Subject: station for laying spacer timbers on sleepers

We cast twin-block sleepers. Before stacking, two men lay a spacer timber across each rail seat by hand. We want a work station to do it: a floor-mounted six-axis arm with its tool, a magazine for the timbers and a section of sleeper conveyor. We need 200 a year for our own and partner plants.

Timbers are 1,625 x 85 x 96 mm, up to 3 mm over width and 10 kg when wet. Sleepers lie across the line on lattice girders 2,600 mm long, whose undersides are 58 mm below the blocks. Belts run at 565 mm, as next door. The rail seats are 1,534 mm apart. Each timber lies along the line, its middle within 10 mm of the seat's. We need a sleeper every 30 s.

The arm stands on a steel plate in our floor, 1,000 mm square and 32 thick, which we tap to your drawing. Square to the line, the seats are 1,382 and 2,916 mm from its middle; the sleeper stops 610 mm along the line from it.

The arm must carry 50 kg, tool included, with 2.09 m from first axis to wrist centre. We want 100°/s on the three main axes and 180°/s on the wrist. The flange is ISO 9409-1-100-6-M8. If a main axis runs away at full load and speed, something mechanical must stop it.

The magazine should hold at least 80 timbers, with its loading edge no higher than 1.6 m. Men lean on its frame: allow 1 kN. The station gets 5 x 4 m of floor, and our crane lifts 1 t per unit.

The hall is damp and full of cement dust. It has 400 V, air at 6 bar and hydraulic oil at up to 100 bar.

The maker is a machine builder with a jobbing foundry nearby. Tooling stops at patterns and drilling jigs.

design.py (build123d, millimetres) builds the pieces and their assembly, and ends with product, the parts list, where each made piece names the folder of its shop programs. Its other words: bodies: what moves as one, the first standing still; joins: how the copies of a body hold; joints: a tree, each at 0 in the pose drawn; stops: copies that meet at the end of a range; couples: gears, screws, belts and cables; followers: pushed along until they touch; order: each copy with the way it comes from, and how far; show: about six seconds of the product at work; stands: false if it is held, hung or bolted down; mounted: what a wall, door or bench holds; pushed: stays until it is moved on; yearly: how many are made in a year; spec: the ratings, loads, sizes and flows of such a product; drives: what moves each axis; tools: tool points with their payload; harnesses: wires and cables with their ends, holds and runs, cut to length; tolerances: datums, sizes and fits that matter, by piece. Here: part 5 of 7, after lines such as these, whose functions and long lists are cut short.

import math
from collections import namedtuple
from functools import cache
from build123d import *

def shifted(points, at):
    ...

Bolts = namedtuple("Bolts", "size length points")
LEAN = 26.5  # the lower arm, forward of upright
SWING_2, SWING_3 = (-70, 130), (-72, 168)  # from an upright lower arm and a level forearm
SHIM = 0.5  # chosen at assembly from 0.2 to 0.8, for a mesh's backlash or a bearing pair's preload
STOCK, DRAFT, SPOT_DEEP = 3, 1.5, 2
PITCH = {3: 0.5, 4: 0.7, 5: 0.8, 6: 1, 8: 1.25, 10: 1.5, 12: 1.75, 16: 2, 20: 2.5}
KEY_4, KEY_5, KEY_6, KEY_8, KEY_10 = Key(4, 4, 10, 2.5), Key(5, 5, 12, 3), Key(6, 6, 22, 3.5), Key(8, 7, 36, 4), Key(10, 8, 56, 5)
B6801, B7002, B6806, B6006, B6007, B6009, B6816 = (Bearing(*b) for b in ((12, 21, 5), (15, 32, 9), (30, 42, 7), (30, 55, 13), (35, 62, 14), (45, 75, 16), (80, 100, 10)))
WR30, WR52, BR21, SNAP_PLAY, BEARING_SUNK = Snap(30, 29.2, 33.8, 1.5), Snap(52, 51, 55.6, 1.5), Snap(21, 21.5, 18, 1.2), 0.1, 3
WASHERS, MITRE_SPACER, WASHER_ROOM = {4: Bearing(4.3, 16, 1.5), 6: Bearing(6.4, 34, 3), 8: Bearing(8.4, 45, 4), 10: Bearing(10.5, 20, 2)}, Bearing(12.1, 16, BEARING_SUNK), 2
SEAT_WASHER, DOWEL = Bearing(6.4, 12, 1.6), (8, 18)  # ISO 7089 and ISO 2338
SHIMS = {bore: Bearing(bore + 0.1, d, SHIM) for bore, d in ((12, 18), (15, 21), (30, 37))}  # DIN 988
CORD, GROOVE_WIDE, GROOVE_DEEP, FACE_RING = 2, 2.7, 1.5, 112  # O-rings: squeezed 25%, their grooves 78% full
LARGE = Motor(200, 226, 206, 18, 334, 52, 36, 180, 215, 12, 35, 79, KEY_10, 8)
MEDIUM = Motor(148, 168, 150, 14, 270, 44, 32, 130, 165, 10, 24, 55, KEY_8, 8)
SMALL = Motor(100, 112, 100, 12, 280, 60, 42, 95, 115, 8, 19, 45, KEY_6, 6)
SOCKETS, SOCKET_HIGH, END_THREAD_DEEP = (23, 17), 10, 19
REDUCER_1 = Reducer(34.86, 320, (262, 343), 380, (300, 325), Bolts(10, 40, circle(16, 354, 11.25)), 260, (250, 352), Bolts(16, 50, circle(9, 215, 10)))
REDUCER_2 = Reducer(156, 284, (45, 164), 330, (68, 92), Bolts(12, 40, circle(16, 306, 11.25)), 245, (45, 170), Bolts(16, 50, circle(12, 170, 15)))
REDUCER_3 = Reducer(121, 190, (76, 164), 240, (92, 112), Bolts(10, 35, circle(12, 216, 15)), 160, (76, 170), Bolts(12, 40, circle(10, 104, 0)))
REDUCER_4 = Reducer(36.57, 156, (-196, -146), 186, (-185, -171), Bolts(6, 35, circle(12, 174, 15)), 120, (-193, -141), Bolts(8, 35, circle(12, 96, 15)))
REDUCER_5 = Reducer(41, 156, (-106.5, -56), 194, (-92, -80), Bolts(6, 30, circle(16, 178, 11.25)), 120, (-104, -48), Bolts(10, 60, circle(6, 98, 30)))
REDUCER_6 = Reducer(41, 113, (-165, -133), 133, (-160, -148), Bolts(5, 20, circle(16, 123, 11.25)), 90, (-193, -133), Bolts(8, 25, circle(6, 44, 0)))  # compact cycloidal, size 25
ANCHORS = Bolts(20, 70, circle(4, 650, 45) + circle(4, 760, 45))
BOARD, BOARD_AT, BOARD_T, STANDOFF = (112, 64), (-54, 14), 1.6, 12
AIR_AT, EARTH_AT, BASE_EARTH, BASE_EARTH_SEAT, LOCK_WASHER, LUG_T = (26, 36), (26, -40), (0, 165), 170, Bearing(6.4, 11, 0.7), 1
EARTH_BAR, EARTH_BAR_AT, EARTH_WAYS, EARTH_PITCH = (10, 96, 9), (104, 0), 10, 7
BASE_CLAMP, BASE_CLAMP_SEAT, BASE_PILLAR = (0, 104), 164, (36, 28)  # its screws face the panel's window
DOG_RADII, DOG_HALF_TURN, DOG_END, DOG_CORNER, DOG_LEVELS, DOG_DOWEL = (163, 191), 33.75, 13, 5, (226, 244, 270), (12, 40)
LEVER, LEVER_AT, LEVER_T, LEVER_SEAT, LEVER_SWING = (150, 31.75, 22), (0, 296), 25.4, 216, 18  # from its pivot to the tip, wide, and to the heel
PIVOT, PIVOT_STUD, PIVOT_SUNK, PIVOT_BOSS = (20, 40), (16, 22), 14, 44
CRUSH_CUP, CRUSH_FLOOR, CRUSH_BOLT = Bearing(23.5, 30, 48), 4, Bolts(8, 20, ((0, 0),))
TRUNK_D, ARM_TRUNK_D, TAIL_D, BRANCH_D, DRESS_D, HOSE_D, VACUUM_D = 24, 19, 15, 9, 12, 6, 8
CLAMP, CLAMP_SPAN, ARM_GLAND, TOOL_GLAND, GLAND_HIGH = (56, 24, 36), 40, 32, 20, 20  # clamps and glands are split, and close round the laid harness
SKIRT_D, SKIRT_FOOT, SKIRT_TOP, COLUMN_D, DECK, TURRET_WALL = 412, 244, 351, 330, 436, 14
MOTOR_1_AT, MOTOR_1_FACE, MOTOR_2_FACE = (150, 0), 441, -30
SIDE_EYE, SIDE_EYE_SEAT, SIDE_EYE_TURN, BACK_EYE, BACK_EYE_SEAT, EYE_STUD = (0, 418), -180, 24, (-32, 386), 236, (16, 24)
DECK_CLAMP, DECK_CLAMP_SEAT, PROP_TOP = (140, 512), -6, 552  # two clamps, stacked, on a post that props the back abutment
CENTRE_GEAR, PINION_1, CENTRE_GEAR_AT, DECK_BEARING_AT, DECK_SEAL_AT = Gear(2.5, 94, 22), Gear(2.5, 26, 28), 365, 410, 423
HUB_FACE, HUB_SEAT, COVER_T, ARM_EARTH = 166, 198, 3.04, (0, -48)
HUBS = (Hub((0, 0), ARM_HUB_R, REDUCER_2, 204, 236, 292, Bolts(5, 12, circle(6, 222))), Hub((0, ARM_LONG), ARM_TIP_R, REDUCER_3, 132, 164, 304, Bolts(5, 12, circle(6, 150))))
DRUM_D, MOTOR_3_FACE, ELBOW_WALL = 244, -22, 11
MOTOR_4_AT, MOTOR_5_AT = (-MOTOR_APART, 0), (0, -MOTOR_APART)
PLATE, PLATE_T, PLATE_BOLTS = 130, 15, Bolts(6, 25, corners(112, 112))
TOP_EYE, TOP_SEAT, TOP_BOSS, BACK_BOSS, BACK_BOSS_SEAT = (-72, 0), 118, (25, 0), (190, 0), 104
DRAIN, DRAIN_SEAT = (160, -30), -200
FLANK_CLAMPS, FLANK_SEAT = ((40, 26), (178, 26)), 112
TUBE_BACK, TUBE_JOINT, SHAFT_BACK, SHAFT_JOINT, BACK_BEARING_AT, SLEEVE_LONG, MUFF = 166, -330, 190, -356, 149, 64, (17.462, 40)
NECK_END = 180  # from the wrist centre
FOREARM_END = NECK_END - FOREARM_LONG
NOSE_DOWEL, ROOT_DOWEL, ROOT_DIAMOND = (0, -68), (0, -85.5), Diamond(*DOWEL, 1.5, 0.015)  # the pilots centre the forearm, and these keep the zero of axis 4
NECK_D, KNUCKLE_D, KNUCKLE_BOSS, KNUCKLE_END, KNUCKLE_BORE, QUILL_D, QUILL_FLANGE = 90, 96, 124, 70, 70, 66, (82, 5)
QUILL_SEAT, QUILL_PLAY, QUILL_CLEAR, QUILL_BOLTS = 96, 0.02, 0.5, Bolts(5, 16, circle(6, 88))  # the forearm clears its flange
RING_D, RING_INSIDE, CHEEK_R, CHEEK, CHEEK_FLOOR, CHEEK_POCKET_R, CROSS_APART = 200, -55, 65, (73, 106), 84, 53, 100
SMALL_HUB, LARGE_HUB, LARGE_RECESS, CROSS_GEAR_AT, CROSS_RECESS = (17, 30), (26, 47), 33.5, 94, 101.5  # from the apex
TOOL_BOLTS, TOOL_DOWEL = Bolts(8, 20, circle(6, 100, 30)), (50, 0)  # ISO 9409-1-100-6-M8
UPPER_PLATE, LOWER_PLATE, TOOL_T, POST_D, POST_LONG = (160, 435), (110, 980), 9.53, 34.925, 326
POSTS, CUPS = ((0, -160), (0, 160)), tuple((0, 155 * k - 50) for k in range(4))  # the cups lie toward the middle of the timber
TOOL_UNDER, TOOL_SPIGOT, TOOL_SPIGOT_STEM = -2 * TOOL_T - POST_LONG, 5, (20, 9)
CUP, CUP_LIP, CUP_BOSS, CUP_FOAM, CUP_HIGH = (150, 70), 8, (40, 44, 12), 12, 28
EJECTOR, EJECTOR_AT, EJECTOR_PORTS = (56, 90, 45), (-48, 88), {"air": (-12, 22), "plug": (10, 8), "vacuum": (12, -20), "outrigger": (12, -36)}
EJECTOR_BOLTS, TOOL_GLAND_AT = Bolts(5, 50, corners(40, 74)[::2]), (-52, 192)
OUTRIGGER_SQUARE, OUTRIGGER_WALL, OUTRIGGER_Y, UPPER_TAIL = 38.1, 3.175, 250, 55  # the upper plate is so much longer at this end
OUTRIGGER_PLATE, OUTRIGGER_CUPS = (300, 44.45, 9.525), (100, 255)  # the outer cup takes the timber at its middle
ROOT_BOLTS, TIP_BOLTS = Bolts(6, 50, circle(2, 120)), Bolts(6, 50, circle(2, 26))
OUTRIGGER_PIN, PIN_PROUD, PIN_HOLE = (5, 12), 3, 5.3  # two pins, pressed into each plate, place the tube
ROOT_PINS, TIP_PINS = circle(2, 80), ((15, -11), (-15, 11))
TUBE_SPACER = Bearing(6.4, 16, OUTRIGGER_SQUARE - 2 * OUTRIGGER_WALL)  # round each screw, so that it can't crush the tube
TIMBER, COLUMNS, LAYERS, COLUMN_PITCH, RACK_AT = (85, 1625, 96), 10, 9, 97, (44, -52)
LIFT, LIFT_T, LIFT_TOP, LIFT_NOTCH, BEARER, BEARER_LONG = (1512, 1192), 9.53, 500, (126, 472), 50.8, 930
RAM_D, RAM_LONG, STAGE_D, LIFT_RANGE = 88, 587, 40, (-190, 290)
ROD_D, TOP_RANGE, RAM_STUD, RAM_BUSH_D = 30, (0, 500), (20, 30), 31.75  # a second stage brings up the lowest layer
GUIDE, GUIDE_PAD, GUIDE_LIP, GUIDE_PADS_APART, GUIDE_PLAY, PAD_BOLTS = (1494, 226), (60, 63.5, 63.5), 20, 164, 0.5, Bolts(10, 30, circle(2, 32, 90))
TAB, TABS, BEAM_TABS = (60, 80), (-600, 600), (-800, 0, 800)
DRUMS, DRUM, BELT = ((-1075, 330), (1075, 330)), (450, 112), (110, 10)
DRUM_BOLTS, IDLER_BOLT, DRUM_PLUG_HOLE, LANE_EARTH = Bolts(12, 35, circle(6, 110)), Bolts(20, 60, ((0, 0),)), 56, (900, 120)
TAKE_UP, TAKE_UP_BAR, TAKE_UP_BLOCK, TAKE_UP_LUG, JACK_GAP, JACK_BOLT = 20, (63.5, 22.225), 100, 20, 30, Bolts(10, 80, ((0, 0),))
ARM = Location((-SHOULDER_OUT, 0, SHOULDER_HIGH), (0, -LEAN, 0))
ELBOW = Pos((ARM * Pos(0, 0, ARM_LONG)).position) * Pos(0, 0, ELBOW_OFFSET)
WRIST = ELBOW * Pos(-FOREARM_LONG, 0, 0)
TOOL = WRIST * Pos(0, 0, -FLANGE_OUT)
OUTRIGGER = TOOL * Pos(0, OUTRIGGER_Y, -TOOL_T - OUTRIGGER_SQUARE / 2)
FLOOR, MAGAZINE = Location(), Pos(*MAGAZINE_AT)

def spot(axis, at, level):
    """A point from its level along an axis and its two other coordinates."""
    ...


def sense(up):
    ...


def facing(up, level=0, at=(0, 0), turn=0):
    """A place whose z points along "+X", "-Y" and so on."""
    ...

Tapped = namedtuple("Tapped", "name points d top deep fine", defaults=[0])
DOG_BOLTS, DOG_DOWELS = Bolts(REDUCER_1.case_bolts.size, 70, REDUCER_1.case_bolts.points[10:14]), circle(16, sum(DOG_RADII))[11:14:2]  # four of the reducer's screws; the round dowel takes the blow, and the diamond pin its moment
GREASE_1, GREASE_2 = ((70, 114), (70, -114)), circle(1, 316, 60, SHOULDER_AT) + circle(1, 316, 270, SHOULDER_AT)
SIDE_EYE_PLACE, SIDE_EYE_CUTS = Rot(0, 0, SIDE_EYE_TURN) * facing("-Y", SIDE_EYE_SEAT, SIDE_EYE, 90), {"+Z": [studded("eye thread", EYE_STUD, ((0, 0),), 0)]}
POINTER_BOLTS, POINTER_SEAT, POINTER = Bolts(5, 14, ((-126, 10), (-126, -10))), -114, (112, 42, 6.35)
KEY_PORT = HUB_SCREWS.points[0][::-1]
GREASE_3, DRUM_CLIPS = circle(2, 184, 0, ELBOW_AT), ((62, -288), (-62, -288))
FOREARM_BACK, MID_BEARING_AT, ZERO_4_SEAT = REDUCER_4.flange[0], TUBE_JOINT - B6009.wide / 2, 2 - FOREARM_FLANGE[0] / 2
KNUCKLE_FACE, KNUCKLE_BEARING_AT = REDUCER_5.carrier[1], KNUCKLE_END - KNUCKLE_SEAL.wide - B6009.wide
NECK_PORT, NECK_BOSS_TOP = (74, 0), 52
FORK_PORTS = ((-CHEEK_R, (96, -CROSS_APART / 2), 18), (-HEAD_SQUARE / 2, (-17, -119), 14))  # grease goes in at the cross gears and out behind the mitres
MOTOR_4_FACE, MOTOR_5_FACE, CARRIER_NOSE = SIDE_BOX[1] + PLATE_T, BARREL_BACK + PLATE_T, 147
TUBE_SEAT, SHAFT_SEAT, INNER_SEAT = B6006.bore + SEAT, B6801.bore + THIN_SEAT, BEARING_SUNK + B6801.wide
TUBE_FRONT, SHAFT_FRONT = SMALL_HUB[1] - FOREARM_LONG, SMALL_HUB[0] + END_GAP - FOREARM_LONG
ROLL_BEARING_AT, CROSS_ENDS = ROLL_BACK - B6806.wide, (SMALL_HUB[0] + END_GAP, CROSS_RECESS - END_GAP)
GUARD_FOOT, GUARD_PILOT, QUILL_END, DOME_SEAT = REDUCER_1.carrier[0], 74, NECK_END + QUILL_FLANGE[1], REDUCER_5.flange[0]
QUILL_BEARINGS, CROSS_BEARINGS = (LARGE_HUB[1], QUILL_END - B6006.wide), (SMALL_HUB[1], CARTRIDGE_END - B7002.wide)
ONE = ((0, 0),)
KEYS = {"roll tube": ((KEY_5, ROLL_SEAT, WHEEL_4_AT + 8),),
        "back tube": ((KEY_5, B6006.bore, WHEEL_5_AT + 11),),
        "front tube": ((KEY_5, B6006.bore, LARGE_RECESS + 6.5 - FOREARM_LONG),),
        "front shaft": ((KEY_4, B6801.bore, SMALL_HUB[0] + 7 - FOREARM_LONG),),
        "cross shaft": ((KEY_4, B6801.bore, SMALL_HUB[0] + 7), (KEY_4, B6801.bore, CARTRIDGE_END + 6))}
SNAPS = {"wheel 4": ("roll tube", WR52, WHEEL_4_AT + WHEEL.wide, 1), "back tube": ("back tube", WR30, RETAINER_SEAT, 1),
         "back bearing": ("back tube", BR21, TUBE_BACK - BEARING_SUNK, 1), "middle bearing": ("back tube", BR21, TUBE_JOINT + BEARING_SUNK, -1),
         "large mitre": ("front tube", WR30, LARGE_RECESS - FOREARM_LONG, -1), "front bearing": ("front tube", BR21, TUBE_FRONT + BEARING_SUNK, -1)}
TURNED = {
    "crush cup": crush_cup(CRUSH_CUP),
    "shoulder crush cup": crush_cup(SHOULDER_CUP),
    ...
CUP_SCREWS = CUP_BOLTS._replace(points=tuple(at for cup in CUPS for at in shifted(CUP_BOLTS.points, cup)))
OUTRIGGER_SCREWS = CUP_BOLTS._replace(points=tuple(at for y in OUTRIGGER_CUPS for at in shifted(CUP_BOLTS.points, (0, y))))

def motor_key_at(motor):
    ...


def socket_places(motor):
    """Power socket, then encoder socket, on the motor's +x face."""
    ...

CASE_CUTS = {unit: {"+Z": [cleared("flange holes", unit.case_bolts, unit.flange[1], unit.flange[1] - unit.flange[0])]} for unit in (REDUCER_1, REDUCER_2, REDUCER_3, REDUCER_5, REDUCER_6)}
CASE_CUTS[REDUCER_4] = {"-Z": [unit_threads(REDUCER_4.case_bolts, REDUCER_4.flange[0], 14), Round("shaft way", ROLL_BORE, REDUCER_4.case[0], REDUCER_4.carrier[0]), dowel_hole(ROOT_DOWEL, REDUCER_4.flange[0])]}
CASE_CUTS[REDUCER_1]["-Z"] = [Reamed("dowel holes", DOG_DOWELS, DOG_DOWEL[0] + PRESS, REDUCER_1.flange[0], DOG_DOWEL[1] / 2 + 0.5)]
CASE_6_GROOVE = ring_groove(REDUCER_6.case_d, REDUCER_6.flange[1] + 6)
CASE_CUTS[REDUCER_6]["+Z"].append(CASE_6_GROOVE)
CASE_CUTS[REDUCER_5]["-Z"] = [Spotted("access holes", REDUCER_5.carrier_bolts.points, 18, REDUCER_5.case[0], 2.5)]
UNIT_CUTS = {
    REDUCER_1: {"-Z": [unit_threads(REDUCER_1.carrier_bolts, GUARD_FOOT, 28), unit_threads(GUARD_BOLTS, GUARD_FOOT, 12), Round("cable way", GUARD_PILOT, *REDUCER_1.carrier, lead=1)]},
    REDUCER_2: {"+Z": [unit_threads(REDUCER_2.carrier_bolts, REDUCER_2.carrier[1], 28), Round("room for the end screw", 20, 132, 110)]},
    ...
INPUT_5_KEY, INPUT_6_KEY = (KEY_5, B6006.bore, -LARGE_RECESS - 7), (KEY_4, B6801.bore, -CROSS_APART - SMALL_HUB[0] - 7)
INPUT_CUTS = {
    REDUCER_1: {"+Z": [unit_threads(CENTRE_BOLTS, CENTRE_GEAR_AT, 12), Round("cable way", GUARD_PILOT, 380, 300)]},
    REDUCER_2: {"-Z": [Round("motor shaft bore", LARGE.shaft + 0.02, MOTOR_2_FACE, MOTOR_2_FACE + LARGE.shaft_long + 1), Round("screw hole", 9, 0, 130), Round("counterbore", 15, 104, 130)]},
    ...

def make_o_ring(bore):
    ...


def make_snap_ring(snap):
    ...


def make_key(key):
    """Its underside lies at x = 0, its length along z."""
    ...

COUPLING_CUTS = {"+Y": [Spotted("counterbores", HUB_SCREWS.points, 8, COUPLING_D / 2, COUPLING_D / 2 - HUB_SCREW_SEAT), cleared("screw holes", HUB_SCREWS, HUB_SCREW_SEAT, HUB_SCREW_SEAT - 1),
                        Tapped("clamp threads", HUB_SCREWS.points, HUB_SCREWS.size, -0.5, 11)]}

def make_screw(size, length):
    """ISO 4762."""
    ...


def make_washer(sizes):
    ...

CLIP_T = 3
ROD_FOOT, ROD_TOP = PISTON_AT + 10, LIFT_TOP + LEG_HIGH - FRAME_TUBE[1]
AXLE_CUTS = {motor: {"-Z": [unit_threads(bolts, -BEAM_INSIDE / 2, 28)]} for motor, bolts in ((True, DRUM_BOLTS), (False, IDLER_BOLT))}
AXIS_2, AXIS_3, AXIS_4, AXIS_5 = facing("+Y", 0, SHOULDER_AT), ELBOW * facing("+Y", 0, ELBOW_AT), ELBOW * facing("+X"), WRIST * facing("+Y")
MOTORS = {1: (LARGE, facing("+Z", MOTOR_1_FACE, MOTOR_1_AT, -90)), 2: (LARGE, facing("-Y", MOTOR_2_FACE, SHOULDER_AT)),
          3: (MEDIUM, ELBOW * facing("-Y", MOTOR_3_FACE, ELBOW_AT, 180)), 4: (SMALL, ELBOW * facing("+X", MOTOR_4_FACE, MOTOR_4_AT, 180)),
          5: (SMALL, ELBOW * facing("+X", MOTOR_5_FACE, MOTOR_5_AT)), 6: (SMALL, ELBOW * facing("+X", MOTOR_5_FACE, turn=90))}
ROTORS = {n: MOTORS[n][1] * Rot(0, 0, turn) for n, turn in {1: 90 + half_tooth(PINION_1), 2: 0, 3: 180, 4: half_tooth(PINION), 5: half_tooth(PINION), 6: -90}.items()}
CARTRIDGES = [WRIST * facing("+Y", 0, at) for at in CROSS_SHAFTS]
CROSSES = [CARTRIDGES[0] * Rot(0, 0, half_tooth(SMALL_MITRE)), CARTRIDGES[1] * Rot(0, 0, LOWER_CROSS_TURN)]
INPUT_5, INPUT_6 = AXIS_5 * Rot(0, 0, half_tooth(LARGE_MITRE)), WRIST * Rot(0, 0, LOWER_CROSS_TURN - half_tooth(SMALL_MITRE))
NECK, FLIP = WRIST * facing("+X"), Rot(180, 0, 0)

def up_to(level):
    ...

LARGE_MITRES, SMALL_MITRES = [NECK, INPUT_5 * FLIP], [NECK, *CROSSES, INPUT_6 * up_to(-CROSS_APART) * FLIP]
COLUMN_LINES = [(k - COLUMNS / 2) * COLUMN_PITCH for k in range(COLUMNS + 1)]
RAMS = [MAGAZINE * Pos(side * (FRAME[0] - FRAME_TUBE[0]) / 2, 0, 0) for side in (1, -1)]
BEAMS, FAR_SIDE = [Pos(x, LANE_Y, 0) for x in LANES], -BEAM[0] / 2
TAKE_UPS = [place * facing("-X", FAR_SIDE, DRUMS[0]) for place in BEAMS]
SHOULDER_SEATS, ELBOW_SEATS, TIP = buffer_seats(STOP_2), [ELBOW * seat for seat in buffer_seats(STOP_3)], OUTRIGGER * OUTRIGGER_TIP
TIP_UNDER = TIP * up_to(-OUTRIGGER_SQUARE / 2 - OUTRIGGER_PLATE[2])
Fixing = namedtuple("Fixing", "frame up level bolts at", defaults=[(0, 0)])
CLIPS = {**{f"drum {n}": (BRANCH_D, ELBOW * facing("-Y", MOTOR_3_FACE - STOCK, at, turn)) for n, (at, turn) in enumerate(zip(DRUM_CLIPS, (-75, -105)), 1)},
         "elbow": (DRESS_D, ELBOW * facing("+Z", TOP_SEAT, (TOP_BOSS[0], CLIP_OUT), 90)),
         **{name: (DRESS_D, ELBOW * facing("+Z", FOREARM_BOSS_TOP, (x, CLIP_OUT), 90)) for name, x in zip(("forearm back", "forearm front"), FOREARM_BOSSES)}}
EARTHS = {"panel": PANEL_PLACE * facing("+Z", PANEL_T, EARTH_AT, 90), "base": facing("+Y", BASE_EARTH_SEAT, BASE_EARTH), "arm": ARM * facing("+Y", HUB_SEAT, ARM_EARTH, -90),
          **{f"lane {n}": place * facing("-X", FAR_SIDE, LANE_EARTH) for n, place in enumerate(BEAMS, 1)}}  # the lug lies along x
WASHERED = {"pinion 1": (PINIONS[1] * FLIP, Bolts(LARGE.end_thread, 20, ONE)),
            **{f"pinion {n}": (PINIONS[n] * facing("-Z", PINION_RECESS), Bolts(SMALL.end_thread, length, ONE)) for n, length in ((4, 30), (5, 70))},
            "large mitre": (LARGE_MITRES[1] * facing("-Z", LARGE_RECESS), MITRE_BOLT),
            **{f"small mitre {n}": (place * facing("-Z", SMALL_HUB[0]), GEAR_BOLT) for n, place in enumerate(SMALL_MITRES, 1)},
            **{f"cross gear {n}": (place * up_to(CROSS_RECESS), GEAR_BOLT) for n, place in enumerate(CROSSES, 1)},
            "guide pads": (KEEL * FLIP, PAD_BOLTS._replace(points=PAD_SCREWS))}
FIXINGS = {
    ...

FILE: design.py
    "tool": Fixing(TOOL, "-Z", -TOOL_T, TOOL_BOLTS),
    "ejector": Fixing(TOOL, "-Z", -TOOL_T - EJECTOR[2], EJECTOR_BOLTS, EJECTOR_AT),
    "cups": Fixing(TOOL, "-Z", TOOL_UNDER - CUP_HIGH + CUP_FOAM, CUP_SCREWS),
    **{f"drum motor {n}": Fixing(place, "-X", FAR_SIDE, DRUM_BOLTS, DRUMS[1]) for n, place in enumerate(BEAMS, 1)},
    **{f"idler {n}": Fixing(place, "+Z", TAKE_UP_BAR[1], IDLER_BOLT) for n, place in enumerate(TAKE_UPS, 1)},
    **{name: Fixing(place, "+Z", WASHERS[bolts.size].wide, bolts) for name, (place, bolts) in WASHERED.items()},
    **{f"{name} earth": Fixing(place, "+Z", LOCK_WASHER.wide + LUG_T, Bolts(6, 8, ONE)) for name, place in EARTHS.items()},
    **{f"{name} clip": Fixing(place, "+Z", CLIP_T, Bolts(5, 12, ONE)) for name, (_, place) in CLIPS.items()},
    "outrigger root": Fixing(OUTRIGGER, "-Z", -OUTRIGGER_SQUARE / 2 - SEAT_WASHER.wide, ROOT_BOLTS),
    "outrigger tip": Fixing(TIP, "+Z", OUTRIGGER_SQUARE / 2 + SEAT_WASHER.wide, TIP_BOLTS),
    "outrigger cups": Fixing(TIP_UNDER, "-Z", CUP_FOAM - CUP_HIGH, OUTRIGGER_SCREWS)}


def key_places(frame, *seats):
    return [(key, frame * Pos(d / 2 - key.sunk, 0, level)) for key, d, level in seats]


def in_face(bore, face):
    return math.ceil(bore), face * up_to(-GROOVE_DEEP / 2)


O_RINGS = {**{f"motor {n}": in_face(motor.pilot, place) for n, (motor, place) in MOTORS.items()},
           **{f"plate {n}": in_face(SMALL.pilot, MOTORS[n][1] * up_to(-PLATE_T)) for n in (4, 5, 6)},
           "reducer 1": in_face(REDUCER_1.case_d, facing("-Z", REDUCER_1.flange[1])), "reducer 2": in_face(REDUCER_2.case_d, AXIS_2 * up_to(REDUCER_2.flange[0])),
           "reducer 3": in_face(REDUCER_3.case_d, AXIS_3 * up_to(REDUCER_3.flange[0])), "reducer 4": in_face(FACE_RING, ELBOW * facing("-X", REDUCER_4.carrier[1])),
           "reducer 5": in_face(FACE_RING, WRIST * facing("-Y", KNUCKLE_FACE)),
           "dome": in_face(REDUCER_5.case_d, AXIS_5 * up_to(DOME_SEAT)), "quill": in_face(QUILL_D, NECK * up_to(NECK_END)), "cartridge": in_face(B6009.bore, CARTRIDGES[0] * up_to(CHEEK_FLOOR)),
           **{name: (round(groove.root), frame * up_to(groove.start + groove.wide / 2))
              for name, frame, groove in (("guard tube", FLOOR, *TURNED["guard tube"].grooves), ("collar", AXIS_4, *TURNED["collar"].grooves), ("reducer 6", WRIST, CASE_6_GROOVE))}}
SNAP_RINGS = {WR30: "WR30", WR52: "WR52", BR21: "BR21"}

# Standard parts by the group that they belong to: (kind, place) of each copy, which goes in against its z
STANDARD = {name: [(f"Screw M{f.bolts.size}x{f.bolts.length}", f.frame * facing(f.up, f.level, at)) for at in shifted(f.bolts.points, f.at)] for name, f in FIXINGS.items()}
STANDARD.update({f"{name} key {k}": [(f"Key {key.wide}x{key.long}", place)] for name, seats in {
    **{f"motor {n}": key_places(ROTORS[n], (motor.key, motor.shaft, motor_key_at(motor))) for n, (motor, _) in MOTORS.items()},
    **{name: key_places(AXIS_4, *seats) for name, seats in KEYS.items() if name != "cross shaft"},
    **{f"cross shaft {n}": key_places(place, *KEYS["cross shaft"]) for n, place in enumerate(CROSSES, 1)},
    "input 5": key_places(INPUT_5, INPUT_5_KEY), "input 6": key_places(INPUT_6, INPUT_6_KEY)}.items() for k, (key, place) in enumerate(seats, 1)})
STANDARD.update({f"{name} washer": [(f"Washer M{bolts.size}", place * Pos(*at)) for at in bolts.points] for name, (place, bolts) in WASHERED.items()})
STANDARD.update({f"{name} washer": [("Seat washer", place * up_to(-SEAT_WASHER.wide)) for _, place in STANDARD[name]] for name in ("case 4", "wrist", "outrigger root", "outrigger tip")})
STANDARD.update({f"{name} spacer": [("Tube spacer", place * up_to(OUTRIGGER_WALL - OUTRIGGER_SQUARE)) for _, place in STANDARD[f"{name} washer"]] for name in ("outrigger root", "outrigger tip")})
STANDARD.update({f"outrigger {end} pins": [("Outrigger pin", place * facing(up, sense(up) * (OUTRIGGER_SQUARE / 2 - PIN_PROUD), at)) for at in pins]
                 for end, place, up, pins in (("root", OUTRIGGER, "+Z", ROOT_PINS), ("tip", TIP, "-Z", TIP_PINS))})
STANDARD.update({f"{joint} cup {n}": [("Cup screw, thread lock", seat * up_to(CRUSH_FLOOR))]
                 for joint, seats in (("shoulder", SHOULDER_SEATS), ("elbow", ELBOW_SEATS)) for n, seat in enumerate(seats, 1)})
STANDARD["quill"] = [("Quill screw", NECK * Pos(*at, QUILL_END)) for at in QUILL_BOLTS.points]
STANDARD.update({f"{name} earth washer": [("Earth lock washer", place)] for name, place in EARTHS.items()})
STANDARD.update({f"{name} O-ring": [(f"O-ring {bore}", place)] for name, (bore, place) in O_RINGS.items()})

STANDARD.update({f"{name} snap ring": [(f"Snap ring {SNAP_RINGS[snap]}", AXIS_4 * facing("+Z" if side > 0 else "-Z", face))] for name, (_, snap, face, side) in SNAPS.items()})
STANDARD.update({f"{name} {n} shim": [(f"Shim {bore}", place * up_to(level - SHIM))] for name, bore, level, places in (
    ("small mitre", B6801.bore, SMALL_HUB[1], SMALL_MITRES), ("large mitre", B6006.bore, LARGE_HUB[1], LARGE_MITRES), ("cross shaft", B7002.bore, CROSS_BEARINGS[1], CROSSES)) for n, place in enumerate(places, 1)})
BEARINGS = {"6816": (B6816, [up_to(DECK_BEARING_AT)]),
            "6806": (B6806, [AXIS_4 * up_to(ROLL_BEARING_AT)]),
            "6006": (B6006, [AXIS_4 * up_to(BACK_BEARING_AT), *[NECK * up_to(level) for level in QUILL_BEARINGS]]),
            "6007": (B6007, [ELBOW * facing("+X", CARRIER_NOSE, MOTOR_5_AT)]),
            "6801": (B6801, [AXIS_4 * up_to(level) for level in (TUBE_BACK - INNER_SEAT, TUBE_JOINT + BEARING_SUNK, TUBE_FRONT + BEARING_SUNK)]),
            "6009": (B6009, [AXIS_4 * up_to(MID_BEARING_AT), AXIS_5 * up_to(KNUCKLE_BEARING_AT)]),
            "7002": (B7002, [place * up_to(level) for place in CARTRIDGES for level in CROSS_BEARINGS])}


def copies(piece, places):
    return [place * piece for place in places]


def standard(kind, piece):
    return copies(piece, [place for group in STANDARD.values() for name, place in group if name == kind])


def screws(size, length):
    return standard(f"Screw M{size}x{length}", make_screw(size, length))


def keys(key):
    return standard(f"Key {key.wide}x{key.long}", make_key(key))


def washers(size):
    return standard(f"Washer M{size}", make_washer(WASHERS[size]))


def shims(bore):
    return standard(f"Shim {bore}", make_washer(SHIMS[bore]))


def o_rings(bore):
    return standard(f"O-ring {bore}", make_o_ring(bore))


def snap_rings(snap):
    return standard(f"Snap ring {SNAP_RINGS[snap]}", make_snap_ring(snap))


def rings(make, number):
    return copies(make(BEARINGS[number][0]), BEARINGS[number][1])


def motor_parts(make, size, places=None):
    return copies(make(size), [places[n] if places else place for n, (motor, place) in MOTORS.items() if motor == size])


def named(*groups):
    """The copies' names in groups of standard parts."""
    count, found = {}, []
    for group, members in STANDARD.items():
        for kind, _ in members:
            count[kind] = count.get(kind, 0) + 1
            found += [f"{kind}-{count[kind]}"] * (group in groups)
    return found


PLUGS = {n: [place * socket for socket in socket_places(motor)] for n, (motor, place) in MOTORS.items()}
TRUNK_CLAMPS = [facing("+Y", BASE_CLAMP_SEAT, BASE_CLAMP, 90), facing("+X", DECK_CLAMP_SEAT, DECK_CLAMP, 90)]
ARM_CLAMP, *TAIL_CLAMPS = *[ELBOW * facing("+Y", FLANK_SEAT, at, 90) for at in FLANK_CLAMPS], TRUNK_CLAMPS[1] * up_to(CLAMP[2])
GLANDS, DRESS_GLAND = [ARM * facing("+Y", hub.ledge + COVER_T, hub.at) for hub in HUBS], TOOL * Pos(*TOOL_GLAND_AT)
GREASE_PLUGS = [*[facing("+Z", DECK, at) for at in GREASE_1], *[facing("-Y", MOTOR_2_FACE - STOCK, at) for at in GREASE_2], *[ELBOW * facing("-Y", MOTOR_3_FACE - STOCK, at) for at in GREASE_3],
                ELBOW * facing("+Z", TOP_SEAT, TOP_BOSS), ELBOW * facing("-Z", DRAIN_SEAT, DRAIN), ELBOW * facing("+Z", BACK_BOSS_SEAT, KEY_PORT),
                *[WRIST * facing(up, sense(up) * NECK_BOSS_TOP, NECK_PORT) for up in ("+Z", "-Z")], *[WRIST * facing("-X", top, at) for top, at, _ in FORK_PORTS]]
EYES = [SIDE_EYE_PLACE, facing("+X", BACK_EYE_SEAT, BACK_EYE, 90), ELBOW * facing("+Z", TOP_SEAT, TOP_EYE)]
CUP_PLACES = [*[TOOL * Pos(*at, TOOL_UNDER) for at in CUPS], *[TIP_UNDER * Pos(0, y) for y in OUTRIGGER_CUPS]]
EJECTOR_PLACE, LEVER_PLACE = TOOL * Pos(*EJECTOR_AT, -TOOL_T), Pos(*LEVER_AT, LEVER_SEAT)
PLUGGED_PORTS = ((1, "-Y"), (4, "+Y"), (1, "-X"), (3, "-X"), (4, "-X"), (5, "-X"), (6, "-X"), (6, "+Y"))  # the vacuum comes in at the side of cup 2, and at the end of cup 5
DOWEL_FACES = [TOOL * Pos(*TOOL_DOWEL), ELBOW * facing("+X", FOREARM_END, NOSE_DOWEL)]
DOG_PINS = [Pos(*at, REDUCER_1.flange[0] - DOG_DOWEL[1] / 2) for at in DOG_DOWELS]
POINTER_PLACE = ELBOW * facing("-Y", POINTER_SEAT)


# ---------------------------------------------------------------- pieces

BLUE, BASE_GREY, DARK, WHITE, MOTOR_GREY = "#5b59c4 paint", "#66625f paint", "#474747 paint", "#f2f0f4 paint", "#bdbbb8 paint"
IRON, DUCTILE, A356, ALUMINIUM = "cast iron", "ductile iron", "aluminium A356", "aluminium 6061-T6"
GEAR_STEEL, SHAFT_STEEL, C45, S235 = "case-hardening steel 16MnCr5", "alloy steel 42CrMo4", "steel C45", "mild steel S235"
S355, BRONZE, ACETAL = "structural steel S355", "phosphor bronze", "acetal (POM)"
MADE = {(IRON, BASE_GREY): ["Base"],
        (DUCTILE, BLUE): ["Turret", "Lower arm", "Tilt fork"],
        (A356, BLUE): ["Elbow housing", "Forearm", "Wrist housing"],
        (ALUMINIUM, BLUE): ["Wrist dome"],
        (ALUMINIUM, "anodised aluminium"): ["Motor plate", "Pinion carrier", "Seal plate", "Upper tool plate", "Lower tool plate", "Tool post", "Outrigger", "Outrigger plate"],
        (GEAR_STEEL, "steel"): ["Centre gear", "Pinion 1", "Pinion 4", "Pinion 5", "Wheel 4", "Wheel 5", "Cross gear", "Small mitre", "Large mitre"],
        (SHAFT_STEEL, "steel"): ["Roll tube", "Back tube", "Front tube", "Back shaft", "Front shaft", "Tube sleeve", "Shaft muff", "Cross shaft"],
        (SHAFT_STEEL, "blackened steel"): ["Stop dog", "Stop lever"],
        (SHAFT_STEEL, "nickel"): ["Tool flange"],
        (C45, "steel"): ["Guard tube", "Quill", "Cartridge"],
        (C45, "nickel"): ["Collar", "Tool spigot"],
        (S235, BLUE): ["Shoulder cover", "Elbow cover", "Cheek cover"],
        (S235, "zinc steel"): ["Connector panel", "Zero pointer", "Bearing retainer", "Idler block", "Bottom plate", "Crush cup", "Shoulder crush cup", "Elbow crush cup"],
        (S235, DARK): ["Frame side", "Frame end", "Rack post", "Rack rail", "Rack sill", "Sill plate", "Back wall", "Front bar", "Lift plate", "Bearer", "Yoke leg", "Yoke beam",
                       "Lift beam", "Lift guide", "Cylinder bush", "Yoke bush", "Anchor tab"],
        (S355, DARK): ["Divider"],
        (ACETAL, "black plastic"): ["Cable liner"],
        (BRONZE, "bronze"): ["Guide pad"],
        (S235, WHITE): ["Near cheek", "Far cheek", "Beam floor", "Bed bar", "Belt bed", "Jack lug", "Beam tab"],
        ("rubber NBR", "black rubber"): ["Panel gasket", "Cheek gasket"],
        ("FR4", "green plastic"): ["Encoder board"]}


def xyz(vector):
    return [round(v, 3) + 0.0 for v in vector]


def point(place, *at):
    return xyz((place * Pos(*at or (0, 0, 0))).position)


def heading(place, *way):
    return xyz((place * Pos(*way or (0, 0, 1))).position - place.position)


def thread(male, d, start, end, pitch=None):
    return {"male": male, "d": d, "pitch": pitch or PITCH[d], "from": [0, 0, start], "to": [0, 0, end]}


def tapped_holes(sides):
    return [{"male": False, "d": cut.d, "pitch": PITCH[cut.d], "from": xyz(spot(up, at, cut.top)), "to": xyz(spot(up, at, cut.top - sense(up) * cut.deep))}
            for up, cuts in sides.items() for cut in cuts if isinstance(cut, Tapped) for at in cut.points]


def bought(name, finish, material, grams=None, threads=(), **more):
    return {"bought": name, "finish": finish, "material": material, **({"grams": round(grams)} if grams else {}), **({"threads": list(threads)} if threads else {}), **more}


PIECES = {name: {"folder": name.lower().replace(" ", "_"), "material": material, "finish": finish} for (material, finish), names in MADE.items() for name in names}
for size, motor, rating, kg, finish in (("Large", LARGE, "5.5 kW 26 N m 13 A 2000 rpm, 3000 rpm at most,", 33, WHITE), ("Medium", MEDIUM, "2.5 kW 12 N m 6.5 A 2000 rpm, 3000 rpm at most,", 14, MOTOR_GREY),
                                        ("Small", SMALL, "1.5 kW 4.8 N m 3.8 A 3000 rpm", 7, MOTOR_GREY)):
    sold_as = f"AC servo motor 400 V {rating} with 24 V brake and multi-turn encoder"
    end_thread = [thread(False, motor.end_thread, -motor.shaft_long, END_THREAD_DEEP - motor.shaft_long)]
    sockets = [{"male": True, "d": d, "pitch": 1, "from": point(place), "to": point(place, 0, 0, SOCKET_HIGH)} for d, place in zip(SOCKETS, socket_places(motor))]
    PIECES.update({f"{size} motor stator": bought(sold_as, finish, "steel", 640 * kg), f"{size} motor rotor": bought(sold_as, "steel", "steel", 220 * kg, end_thread),
                   f"{size} motor brake": bought(sold_as, finish, "steel", 105 * kg, sockets), f"{size} motor encoder": bought(sold_as, finish, "aluminium", 35 * kg)})
for n, (unit, kind, torque, masses) in enumerate(((REDUCER_1, "hollow cycloidal", 1960, (22, 32, 1.9)), (REDUCER_2, "cycloidal", 4900, (20, 36, 1.2)), (REDUCER_3, "cycloidal", 1225, (7, 9.5, 0.7)),
                                                 (REDUCER_4, "hollow cycloidal", 412, (3.5, 3.1, 0.9)), (REDUCER_5, "cycloidal", 412, (3.6, 3.4, 0.7)), (REDUCER_6, "compact cycloidal", 245, (1.5, 2.1, 0.3))), 1):
    sold_as = f"{kind} reducer {unit.ratio}:1, {torque} N m, with main bearings and seals" + ", for 1660 N m of tilt and 3320 for a moment" * (unit == REDUCER_4)
    PIECES.update({f"Reducer {n} {part}": bought(sold_as, "steel", "steel", 1000 * kg, tapped_holes(cuts[unit]))
                   for part, kg, cuts in zip(("case", "carrier", "input"), masses, (CASE_CUTS, UNIT_CUTS, INPUT_CUTS))})
for number, (bearing, _) in BEARINGS.items():
    kind = f"angular contact ball bearing {number}" if number[0] == "7" else f"sealed ball bearing {number} C3"
    sold_as = f"{kind}, {bearing.bore} x {bearing.d} x {bearing.wide}"
    PIECES.update({f"Bearing {number} {ring}": bought(sold_as, "steel", "bearing steel 100Cr6") for ring in ("inner", "outer")})
PIECES.update({f"Key {key.wide}x{key.long}": bought(f"parallel key DIN 6885 A {key.wide}x{key.high}x{key.long}", "steel", C45) for key in (KEY_4, KEY_5, KEY_6, KEY_8, KEY_10)})
PIECES.update({f"Screw M{size}x{length}": {"bought": f"ISO4762 M{size}x{length}"} for size, length, _ in sorted(f.bolts for f in FIXINGS.values())})
PIECES.update({f"Washer M{size}": bought(f"shaft end washer {d} x {bore} x {thick}", "steel", C45) for size, (bore, d, thick) in WASHERS.items() if size != PAD_BOLTS.size})
PIECES.update({f"O-ring {bore}": bought(f"ORING {bore}x{CORD}", "black rubber", "rubber NBR") for bore in sorted(bore for bore, _ in O_RINGS.values())})
PIECES.update({f"Snap ring {size}": bought(f"snap ring (circlip) {size}", "blackened steel", "spring steel", flexible=True) for size in SNAP_RINGS.values()})
PIECES.update({f"Shim {bore}": bought(f"shim ring DIN 988 {bore} x {shim.d}, its thickness chosen at assembly", "steel", "spring steel") for bore, shim in SHIMS.items()})
BASE_CONNECTOR = "modular heavy-duty connector 24 B with an earthed six-slot frame: two modules 3 x 40 A 690 V, two 6 x 16 A 500 V, one 17 x 10 A 160 V, one screened 20 x 4 A 32 V"
RAM = "telescopic hydraulic cylinder, stages 63 x 480 and 34 x 500, 100 bar, with self-aligning rod end and a load-holding seat valve that a 24 V solenoid opens"
DRUM_MOTOR, IDLER = "flange-mounted drum motor 450 x 112, 400 V 0.75 kW with gearing, 24 V brake and encoder", "conveyor idler drum 450 x 112 on a stub axle with sealed bearings"
PIECES.update({
    "Anchor screw": bought(f"socket screw M{ANCHORS.size}x{ANCHORS.length}, class 12.9, into the tapped foundation plate, drawn down to the floor", "blackened steel", "steel"),
    "Post screw": {"bought": "ISO10642 M10x30"},
    "Quill screw": {"bought": "ISO10642 M5x16"},
    "Seat washer": {"bought": "ISO7089 M6"},
    "Dog dowel": bought("hardened dowel pin ISO 8734 12 m6 x 40", "steel", "bearing steel 100Cr6"),
    "Dog diamond pin": bought("hardened diamond locating pin 12 x 40 with collar, shank p6, head e7", "steel", "bearing steel 100Cr6"),
    "Forearm diamond pin": bought("hardened diamond locating pin 8 x 18 with collar, shank p6, head e7", "steel", "bearing steel 100Cr6"),
    "Dowel": {"bought": "ISO2338 8x18"},
    "Pointer dowel": {"bought": "ISO2338 4x12"},
    "Outrigger pin": {"bought": "ISO2338 5x12"},
    "Cup screw, thread lock": {"bought": f"ISO4762 M{CRUSH_BOLT.size}x{CRUSH_BOLT.length}"},
    "Pivot screw": bought("shoulder screw ISO 7379 20 x 40, M16", "blackened steel", "steel", threads=[thread(True, PIVOT_STUD[0], 0, -PIVOT_STUD[1])]),
    "Earth bar": bought(f"brass earth bar with {EARTH_WAYS} screw terminals for 0.75 to 10 mm2", "brass", "brass"),
    "Steady bush": bought("sintered bronze bush ISO 2795 16 x 20 x 12", "bronze", BRONZE),
    "Battery drawer": bought("panel-mounted battery drawer with three AA lithium cells, 4.5 V, and leads", "black plastic", "PA6", 85),
    "Washer M10": {"bought": "ISO7089 M10"},
    "Jack screw": {"bought": "ISO4017 M10x80"},
    "Jack nut": {"bought": "ISO4032 M10"},
    "Wheel spacer": bought("spacer ring 30 x 35 x 1", "steel", C45),
    "Mitre spacer": bought("spacer ring 12 x 16 x 3", "steel", C45),
    "Tube spacer": bought(f"spacer sleeve {TUBE_SPACER.bore} x {TUBE_SPACER.d} x {TUBE_SPACER.wide:g}", "aluminium", "aluminium"),
    "Earth lock washer": bought("serrated lock washer DIN 6798 A 6.4", "zinc steel", "spring steel"),
    "Coupling": bought("bellows coupling 12 to 19 with clamp hubs, 15 N m", "aluminium", "aluminium", 190, tapped_holes(COUPLING_CUTS)),
    "Deck seal": bought("radial shaft seal DIN 3760 70x85x8", "black rubber", "rubber NBR"),
    "Knuckle seal": bought("radial shaft seal DIN 3760 45x75x8", "black rubber", "rubber NBR"),
    "Flange seal": bought("radial shaft seal DIN 3760 90x110x8", "black rubber", "rubber NBR"),
    "Base socket": bought(BASE_CONNECTOR, MOTOR_GREY, "aluminium", 340),
    "Socket insert": bought(BASE_CONNECTOR, "grey plastic", "PC", 30),
    "Socket hood": bought(BASE_CONNECTOR, MOTOR_GREY, "aluminium", 280),
    "Air inlet": bought("push-in bulkhead union for 6 mm hose", "nickel", "brass", threads=[thread(True, 12, 0, -18, 1)]),
    "Air inlet nut": bought("bulkhead nut M12x1", "nickel", "brass", threads=[thread(False, 12, 0, 5, 1)]),
    "Standoff": bought("hexagon standoff M3x12, male and female", "brass", "brass", threads=[thread(True, 3, 0, -6), thread(False, 3, STANDOFF, STANDOFF - 7)]),
    "Power plug": bought("angled M23 power plug, 6 pins (5 and earth), 630 V 30 A", "#2a7fae paint", "zinc", 150, [thread(False, SOCKETS[0], 0, SOCKET_HIGH + 1, 1)]),
    "Encoder plug": bought("angled M17 signal plug, 8 pins", "#2a7fae paint", "zinc", 80, [thread(False, SOCKETS[1], 0, SOCKET_HIGH + 1, 1)]),
    "Lifting eye": bought("forged lifting eye M16, 700 kg", "zinc steel", "steel", threads=[thread(True, EYE_STUD[0], 0, -EYE_STUD[1])]),
    "Grease plug": bought("screw plug DIN 906 M10x1", "zinc steel", "steel", threads=[thread(True, 10, 0, -8, 1)]),
    "Dome plug": bought("screw plug DIN 908 M16x1.5 with sealing ring", "copper", "brass", threads=[thread(True, 16, 0, -10.5, 1.5)]),
    "End cap": bought("rubber-coated end cap 52 x 7", "grey paint", "rubber NBR", 25),
    "Carrier cap": bought("rubber-coated end cap 22 x 7", "black rubber", "rubber NBR", 5),
    "Trunk clamp": bought(f"cable clamp DIN 3015 for {TRUNK_D} mm", "black plastic", "PA6"),
    "Arm clamp": bought(f"cable clamp DIN 3015 for {ARM_TRUNK_D} mm", "black plastic", "PA6"),
    "Tail clamp": bought(f"cable clamp DIN 3015 for {TAIL_D} mm", "black plastic", "PA6"),
    "Arm gland": bought(f"split cable gland with a four-screw flange, for {ARM_TRUNK_D} mm", "black plastic", "PA6"),
    "Tool gland": bought(f"split cable gland M{TOOL_GLAND} for {DRESS_D} mm", "black plastic", "PA6", threads=[thread(True, TOOL_GLAND, 0, -15, 1.5)]),
    "Tool gland nut": bought(f"split gland locknut M{TOOL_GLAND}x1.5", "black plastic", "PA6", threads=[thread(False, TOOL_GLAND, 0, 5, 1.5)]),
    "Cable clip": bought(f"rubber-lined cable clip DIN 3016 for {BRANCH_D} mm", "zinc steel", "steel"),
    "Hose clip": bought(f"rubber-lined hose clip DIN 3016 for {DRESS_D} mm", "zinc steel", "steel"),
    "Suction cup": bought(f"oval suction cup {CUP[0]} x {CUP[1]} for sawn timber, its foam lip giving 6 mm, with three 8 mm push-in ports and sealed screw seats", "black rubber", "aluminium", 220),
    "Port plug": bought("push-in blanking plug 8 mm", "black plastic", "PA6"),
    "Ejector": bought("multi-stage compact vacuum ejector 6 bar, two channels of 300 l/min, each with 24 V suction valve (open without power), automatic blow-off and vacuum switch", "grey plastic", "aluminium", 520),
    "Cylinder barrel": bought(RAM, DARK, "steel", 15000, [thread(True, RAM_STUD[0], 0, -RAM_STUD[1])]),
    "Cylinder stage": bought(RAM, "chrome", "steel", 2400),
    "Cylinder rod": bought(RAM, "chrome", "steel", 3400, [thread(True, RAM_STUD[0], ROD_TOP, ROD_TOP + RAM_STUD[1])]),
    "Drum motor axle": bought(DRUM_MOTOR, "steel", "steel", 24000, tapped_holes(AXLE_CUTS[True])),
    "Drum motor shell": bought(DRUM_MOTOR, WHITE, "steel", 28000),
    "Idler axle": bought(IDLER, "steel", "steel", 4500, tapped_holes(AXLE_CUTS[False])),
    "Idler drum": bought(IDLER, WHITE, "steel", 26000),
    "Belt": bought("conveyor belt 110 x 10 with guide strip and hinge lacing", "#f4f2f4 plastic", "rubber"),
    "Sleeper block": bought("twin-block sleeper", "#f4f2f4 paint", "concrete", 125000, prop=True),
    "Lattice girder": bought("twin-block sleeper", "#7a2a12 paint", "steel", prop=True),

    "Timber": bought("spacer timber", "#b5431f paint", "pine", 6700, prop=True)})


# ---------------------------------------------------------------- bodies and joins

def the(*names):
    return [f"{name}-1" for name in names]


def each(name, *numbers):
    return [f"{name}-{n}" for n in numbers]


def ring(number, side, *numbers):
    return each(f"Bearing {number} {side}", *numbers or (1,))


def rings_of(number, n=1):
    return ring(number, "inner", n) + ring(number, "outer", n)


def servo(n, *parts):
    size, copy = {1: ("Large", 1), 2: ("Large", 2), 3: ("Medium", 1), 4: ("Small", 1), 5: ("Small", 2), 6: ("Small", 3)}[n]
    return [f"{size} motor {part}-{copy}" for part in parts or ("stator", "rotor", "brake", "encoder")]


def servo_case(n):
    return servo(n, "stator", "brake", "encoder") + [f"Power plug-{n}", f"Encoder plug-{n}"] + named(f"motor {n}", f"motor {n} O-ring")


def keys_of(*shafts):
    return named(*[f"{shaft} key {k}" for shaft in shafts for k in (1, 2)])


def with_washers(*groups):
    return named(*groups, *[f"{group} washer" for group in groups])


def seals(*places):
    return named(*[f"{place} O-ring" for place in places])


def shims_of(*places):
    return named(*[f"{place} shim" for place in places])


def snaps_on(*tubes):
    return named(*[f"{name} snap ring" for name, (tube, *_) in SNAPS.items() if tube in tubes])


def dividers(end):
    return each("Divider", *range((end - 1) * len(COLUMN_LINES) + 1, end * len(COLUMN_LINES) + 1))


def bed_bars(lane):
    return each("Bed bar", 3 * lane - 2, 3 * lane - 1, 3 * lane)


def beam_tabs(lane):
    return each("Beam tab", *range((lane - 1) * len(BEAM_TABS) + 1, lane * len(BEAM_TABS) + 1))


STACKED, ANCHOR_SCREWS = range(1, COLUMNS * LAYERS + 1), each("Anchor screw", *range(1, len(ANCHORS.points) + 1))
BODIES = {
    "floor": the("Base"),
    "stop lever": the("Stop lever"),
    "turret": the("Turret", "Reducer 1 case", "Reducer 2 case", "Deck seal", "Cable liner", "Stop dog", "Dog dowel", "Dog diamond pin") + ["Trunk clamp-2", "Tail clamp-2"] + ring("6816", "outer") + servo_case(1) + servo_case(2)
    + each("Lifting eye", 1, 2) + each("Shoulder crush cup", 1, 2) + each("Grease plug", 1, 2, 3, 4) + named("case 1", "case 2", "stop dog", "deck clamp", "shoulder cup 1", "shoulder cup 2") + seals("reducer 1", "reducer 2"),
    "lower arm": the("Lower arm", "Reducer 2 carrier", "Reducer 3 carrier") + each("Shoulder cover", 1, 2) + each("Elbow cover", 1, 2) + each("Arm gland", 1, 2)
    + named("carrier 2", "carrier 3", "cover 2", "cover 3", "gland 2", "gland 3") + with_washers("arm earth"),
    "elbow": the("Elbow housing", "Reducer 3 case", "Reducer 4 carrier", "Collar", "Zero pointer", "Pinion carrier", "Bearing retainer", "End cap", "Hose clip") + each("Cable clip", 1, 2)
    + each("Motor plate", 1, 2) + [copy for n in (3, 4, 5, 6) for copy in servo_case(n)] + ring("6006", "outer") + ring("6007", "outer") + each("Lifting eye", 3) + each("Elbow crush cup", 1, 2)
    + each("Grease plug", 5, 6, 7, 8, 9) + the("Arm clamp", "Tail clamp") + each("Pointer dowel", 1, 2) + seals("reducer 3", "reducer 4", "collar", "plate 4", "plate 5", "plate 6")
    + named("case 3", "pointer", "flank clamp 1", "flank clamp 2", "plate 4", "plate 5", "plate 6", "retainer", "collar", "carrier 4", "drum 1 clip", "drum 2 clip", "elbow clip", "elbow cup 1", "elbow cup 2"),
    "forearm": the("Forearm", "Reducer 4 case", "Wrist housing", "Quill", "Reducer 5 carrier", "Knuckle seal") + ring("6009", "outer", 1, 2) + ring("6006", "outer", 2, 3) + each("Grease plug", 10, 11)
    + each("Hose clip", 2, 3) + ["Forearm diamond pin-1", "Dowel-2"] + with_washers("case 4", "wrist") + named("quill", "carrier 5", "forearm back clip", "forearm front clip") + seals("reducer 5", "quill"),
    "fork": the("Tilt fork", "Reducer 5 case", "Wrist dome", "Dome plug", "Cheek gasket", "Cheek cover", "Reducer 6 case", "Seal plate", "Flange seal") + each("Cartridge", 1, 2) + ring("6009", "inner", 2)
    + ring("7002", "outer", 1, 2, 3, 4) + each("Hose clip", 4) + each("Grease plug", 12, 13) + named("case 5", "cartridge 1", "cartridge 2", "cheek", "cheek clip", "case 6", "seal plate") + seals("dome", "cartridge", "reducer 6"),
    "flange": the("Tool flange", "Reducer 6 carrier", "Carrier cap", "Dowel", "Upper tool plate", "Lower tool plate", "Ejector", "Tool spigot", "Tool gland", "Tool gland nut") + each("Tool post", 1, 2)
    + each("Post screw", 1, 2, 3, 4) + each("Suction cup", *range(1, len(CUP_PLACES) + 1)) + each("Port plug", *range(1, len(PLUGGED_PORTS) + 1)) + named("flange", "tool", "ejector", "cups")
    + the("Outrigger", "Outrigger plate") + with_washers("outrigger root", "outrigger tip") + named("outrigger root spacer", "outrigger tip spacer", "outrigger root pins", "outrigger tip pins", "outrigger cups"),
    "centre gear": the("Centre gear", "Reducer 1 input") + ring("6816", "inner") + named("centre gear"),
    "rotor 1": servo(1, "rotor") + the("Pinion 1") + keys_of("motor 1") + with_washers("pinion 1"),
    "rotor 2": servo(2, "rotor") + the("Reducer 2 input") + keys_of("motor 2") + named("input 2"),
    "rotor 3": servo(3, "rotor") + the("Reducer 3 input") + keys_of("motor 3") + named("input 3"),
    "rotor 4": servo(4, "rotor") + the("Pinion 4") + keys_of("motor 4") + with_washers("pinion 4"),
    "rotor 5": servo(5, "rotor") + the("Pinion 5") + keys_of("motor 5") + ring("6007", "inner") + with_washers("pinion 5"),
    "rotor 6": servo(6, "rotor") + the("Coupling", "Back shaft", "Shaft muff", "Front shaft", "Mitre spacer", "Small mitre") + keys_of("motor 6", "front shaft")
    + ring("6801", "inner", 1, 2, 3) + with_washers("small mitre 1") + shims_of("small mitre 1") + named("shaft hub", "motor hub"),
    "roll tube": the("Roll tube", "Wheel 4", "Reducer 4 input") + keys_of("roll tube") + ring("6806", "outer") + snaps_on("roll tube"),
    "tilt tube": the("Back tube", "Front tube", "Tube sleeve", "Wheel 5", "Wheel spacer", "Large mitre", "Steady bush") + keys_of("back tube", "front tube") + ring("6806", "inner")
    + ring("6006", "inner", 1, 2, 3) + ring("6009", "inner") + ring("6801", "outer", 1, 2, 3) + snaps_on("back tube", "front tube") + shims_of("large mitre 1"),
    "input 5": ["Reducer 5 input-1", "Large mitre-2"] + keys_of("input 5") + with_washers("large mitre") + shims_of("large mitre 2"),
    **{f"{side} cross shaft": [f"Cross shaft-{n}", f"Cross gear-{n}", f"Small mitre-{n + 1}"] + keys_of(f"cross shaft {n}") + ring("7002", "inner", 2 * n - 1, 2 * n)
       + with_washers(f"small mitre {n + 1}", f"cross gear {n}") + shims_of(f"small mitre {n + 1}", f"cross shaft {n}") for n, side in enumerate(("upper", "lower"), 1)},
    "input 6": ["Reducer 6 input-1", "Small mitre-4"] + keys_of("input 6") + with_washers("small mitre 4") + shims_of("small mitre 4"),
    **{f"stage {n}": each("Cylinder stage", n) for n in (1, 2)},
    "lift": the("Lift plate", "Lift guide") + each("Bearer", 1, 2) + each("Yoke leg", 1, 2, 3, 4) + each("Yoke beam", 1, 2) + each("Cylinder rod", 1, 2) + each("Yoke bush", 1, 2)
    + each("Lift beam", 1, 2) + each("Guide pad", 1, 2, 3, 4) + with_washers("guide pads") + each("Timber", *STACKED),
    **{f"drive drum {n}": each("Drum motor shell", n) for n in (1, 2)},
    **{f"idler {n}": each("Idler drum", n) for n in (1, 2)}}

KEYED = {**{f"motor {n}": servo(n, "rotor")[0] for n in MOTORS}, **{name: f"{name.capitalize()}-1" for name in KEYS if name != "cross shaft"},
         "cross shaft 1": "Cross shaft-1", "cross shaft 2": "Cross shaft-2", "input 5": "Reducer 5 input-1", "input 6": "Reducer 6 input-1"}
PRESSED = {"Stop dog-1": the("Dog dowel", "Dog diamond pin"), "Forearm-1": ["Forearm diamond pin-1", "Dowel-2"], "Reducer 6 carrier-1": the("Carrier cap"),
           "Turret-1": the("Deck seal", "Cable liner"), "Centre gear-1": ring("6816", "inner"), "Elbow housing-1": the("End cap") + each("Pointer dowel", 1, 2) + ring("6006", "outer"),
           "Pinion 5-1": ring("6007", "inner"), "Roll tube-1": the("Wheel 4"),
           "Back tube-1": the("Wheel 5", "Tube sleeve") + ring("6806", "inner") + ring("6006", "inner") + ring("6801", "outer", 1, 2),
           "Front tube-1": the("Large mitre", "Steady bush") + ring("6006", "inner", 2, 3),
           "Back shaft-1": the("Shaft muff") + ring("6801", "inner", 1, 2), "Front shaft-1": the("Small mitre") + ring("6801", "inner", 3),
           "Tube sleeve-1": ring("6009", "inner"), "Wrist housing-1": the("Knuckle seal") + ring("6009", "outer", 2), "Quill-1": ring("6006", "outer", 2, 3),
           "Cartridge-1": ring("7002", "outer", 1, 2), "Cartridge-2": ring("7002", "outer", 3, 4),
           "Cross shaft-1": ["Small mitre-2", "Cross gear-1"] + ring("7002", "inner", 1, 2), "Cross shaft-2": ["Small mitre-3", "Cross gear-2"] + ring("7002", "inner", 3, 4),
           "Reducer 5 input-1": ["Large mitre-2"], "Reducer 6 input-1": ["Small mitre-4"], "Seal plate-1": the("Flange seal"), "Tool flange-1": the("Dowel"),
           "Upper tool plate-1": the("Tool spigot") + named("outrigger root pins"), "Outrigger plate-1": named("outrigger tip pins"),
           **{f"Suction cup-{cup}": [f"Port plug-{n}" for n, port in enumerate(PLUGGED_PORTS, 1) if port[0] == cup] for cup, _ in PLUGGED_PORTS}}
WELDED = {"Frame end-1": each("Frame side", 1, 2), "Frame end-2": each("Frame side", 1, 2), "Rack sill-1": ["Frame end-1", "Rack post-1", "Rack post-2"], "Rack sill-2": each("Rack post", 3, 4),
          "Rack rail-1": each("Rack post", 1, 3), "Rack rail-2": each("Rack post", 2, 4), "Back wall-1": ["Sill plate-2", "Rack post-3", "Rack post-4", *dividers(2)],
          "Front bar-1": each("Rack post", 1, 2) + dividers(1),
          **{f"Frame side-{n}": [f"Cylinder bush-{n}", *each("Anchor tab", 2 * n - 1, 2 * n)] for n in (1, 2)},
          **{f"Sill plate-{n}": [f"Rack sill-{n}", *dividers(n)] for n in (1, 2)},
          "Lift guide-1": each("Lift beam", 1, 2), "Lift plate-1": the("Lift guide") + each("Lift beam", 1, 2) + each("Bearer", 1, 2) + each("Yoke leg", 1, 2, 3, 4),
          **{f"Yoke beam-{n}": [f"Yoke bush-{n}", *each("Yoke leg", 2 * n - 1, 2 * n)] for n in (1, 2)},
          **{f"Near cheek-{n}": [f"Beam floor-{n}", *bed_bars(n)] for n in (1, 2)},
          **{f"Far cheek-{n}": [f"Beam floor-{n}", f"Jack lug-{n}", *bed_bars(n), *beam_tabs(n)] for n in (1, 2)},
          **{f"Belt bed-{n}": bed_bars(n) for n in (1, 2)}}
# All screws but the earth and jack screws go in with thread locker, the plugs and eyes with thread sealant; neither is listed as a join
JOINS = [*[[key, copy, "press"] for shaft, copy in KEYED.items() for key in keys_of(shaft)],
         *[[copy, seat, "press"] for seat, fitted in PRESSED.items() for copy in fitted],
         *[["Coupling-1", shaft, "clamp"] for shaft in the("Back shaft") + servo(6, "rotor")],
         *[[copy, KEYED[tube], "snap"] for tube in ("roll tube", "back tube", "front tube") for copy in snaps_on(tube)],
         *[[copy, other, "weld"] for other, fitted in WELDED.items() for copy in fitted],
         *[[girder, belt, "rests"] for girder in each("Lattice girder", 1, 2) for belt in each("Belt", 1, 2)],
         *[[f"Timber-{STACKED[-1] + n}", f"Sleeper block-{n}", "rests"] for n in (1, 2)],
         *[[f"Timber-{n}", under, "rests"] for n in STACKED for under in ([f"Timber-{n - COLUMNS}"] if n > COLUMNS else each("Bearer", 1, 2))]]


# ---------------------------------------------------------------- joints and drives

def hinge(name, on, moves, place, span=None):
    return {"name": name, "type": "hinge", "on": on, "moves": moves, "at": point(place), "axis": heading(place), **({"range": list(span)} if span else {})}


def spindle(body, on, place):
    return hinge(body, on, body, place)


def upward(name, on, moves, span, place=RAMS[0]):
    return {"name": name, "type": "slide", "on": on, "moves": moves, "at": point(place, 0, 0, LIFT_TOP), "axis": [0, 0, 1], "range": list(span)}


# The ranges are the free arm's, and the stops of axes 1 to 3 lie a degree beyond them; in the station the controller keeps the arm clear of magazine, conveyor and floor
JOINTS = [hinge("j1", "floor", "turret", up_to(REDUCER_1.flange[0]), (-180, 180)),
          hinge("j2", "turret", "lower arm", AXIS_2 * up_to(REDUCER_2.flange[1]) * FLIP, [end - LEAN for end in SWING_2]),
          hinge("j3", "lower arm", "elbow", AXIS_3 * up_to(REDUCER_3.flange[1]), [end - LEAN for end in SWING_3]),
          hinge("j4", "elbow", "forearm", AXIS_4 * up_to(REDUCER_4.flange[1]), (-360, 360)),
          hinge("j5", "forearm", "fork", AXIS_5, (-30, 210)),
          hinge("j6", "fork", "flange", WRIST * up_to(REDUCER_6.flange[0]), (-360, 360)),
          hinge("stop lever", "floor", "stop lever", LEVER_PLACE, (-LEVER_SWING, LEVER_SWING)),
          spindle("centre gear", "turret", up_to(CENTRE_GEAR_AT)),
          *[spindle(f"rotor {n}", "turret" if n < 3 else "elbow", place) for n, (_, place) in MOTORS.items()],
          spindle("roll tube", "elbow", AXIS_4), spindle("tilt tube", "elbow", AXIS_4), spindle("input 5", "forearm", AXIS_5),
          spindle("upper cross shaft", "fork", CARTRIDGES[0]), spindle("lower cross shaft", "fork", CARTRIDGES[1]), spindle("input 6", "fork", WRIST * up_to(REDUCER_6.flange[1])),
          upward("lift", "floor", "stage 1", LIFT_RANGE), upward("far lift", "floor", "stage 2", LIFT_RANGE, RAMS[1]),
          {**upward("top lift", "stage 1", "lift", TOP_RANGE), "after": {"lift": LIFT_RANGE[1]}},
          *[spindle(f"{drum} {n}", "floor", place * facing("+X", 0, at)) for n, place in enumerate(BEAMS, 1) for drum, at in zip(("idler", "drive drum"), DRUMS)]]


def geared(follows, drive, ratio, *between):
    return {"follows": follows, "drive": drive, "ratio": ratio, "between": list(between)}
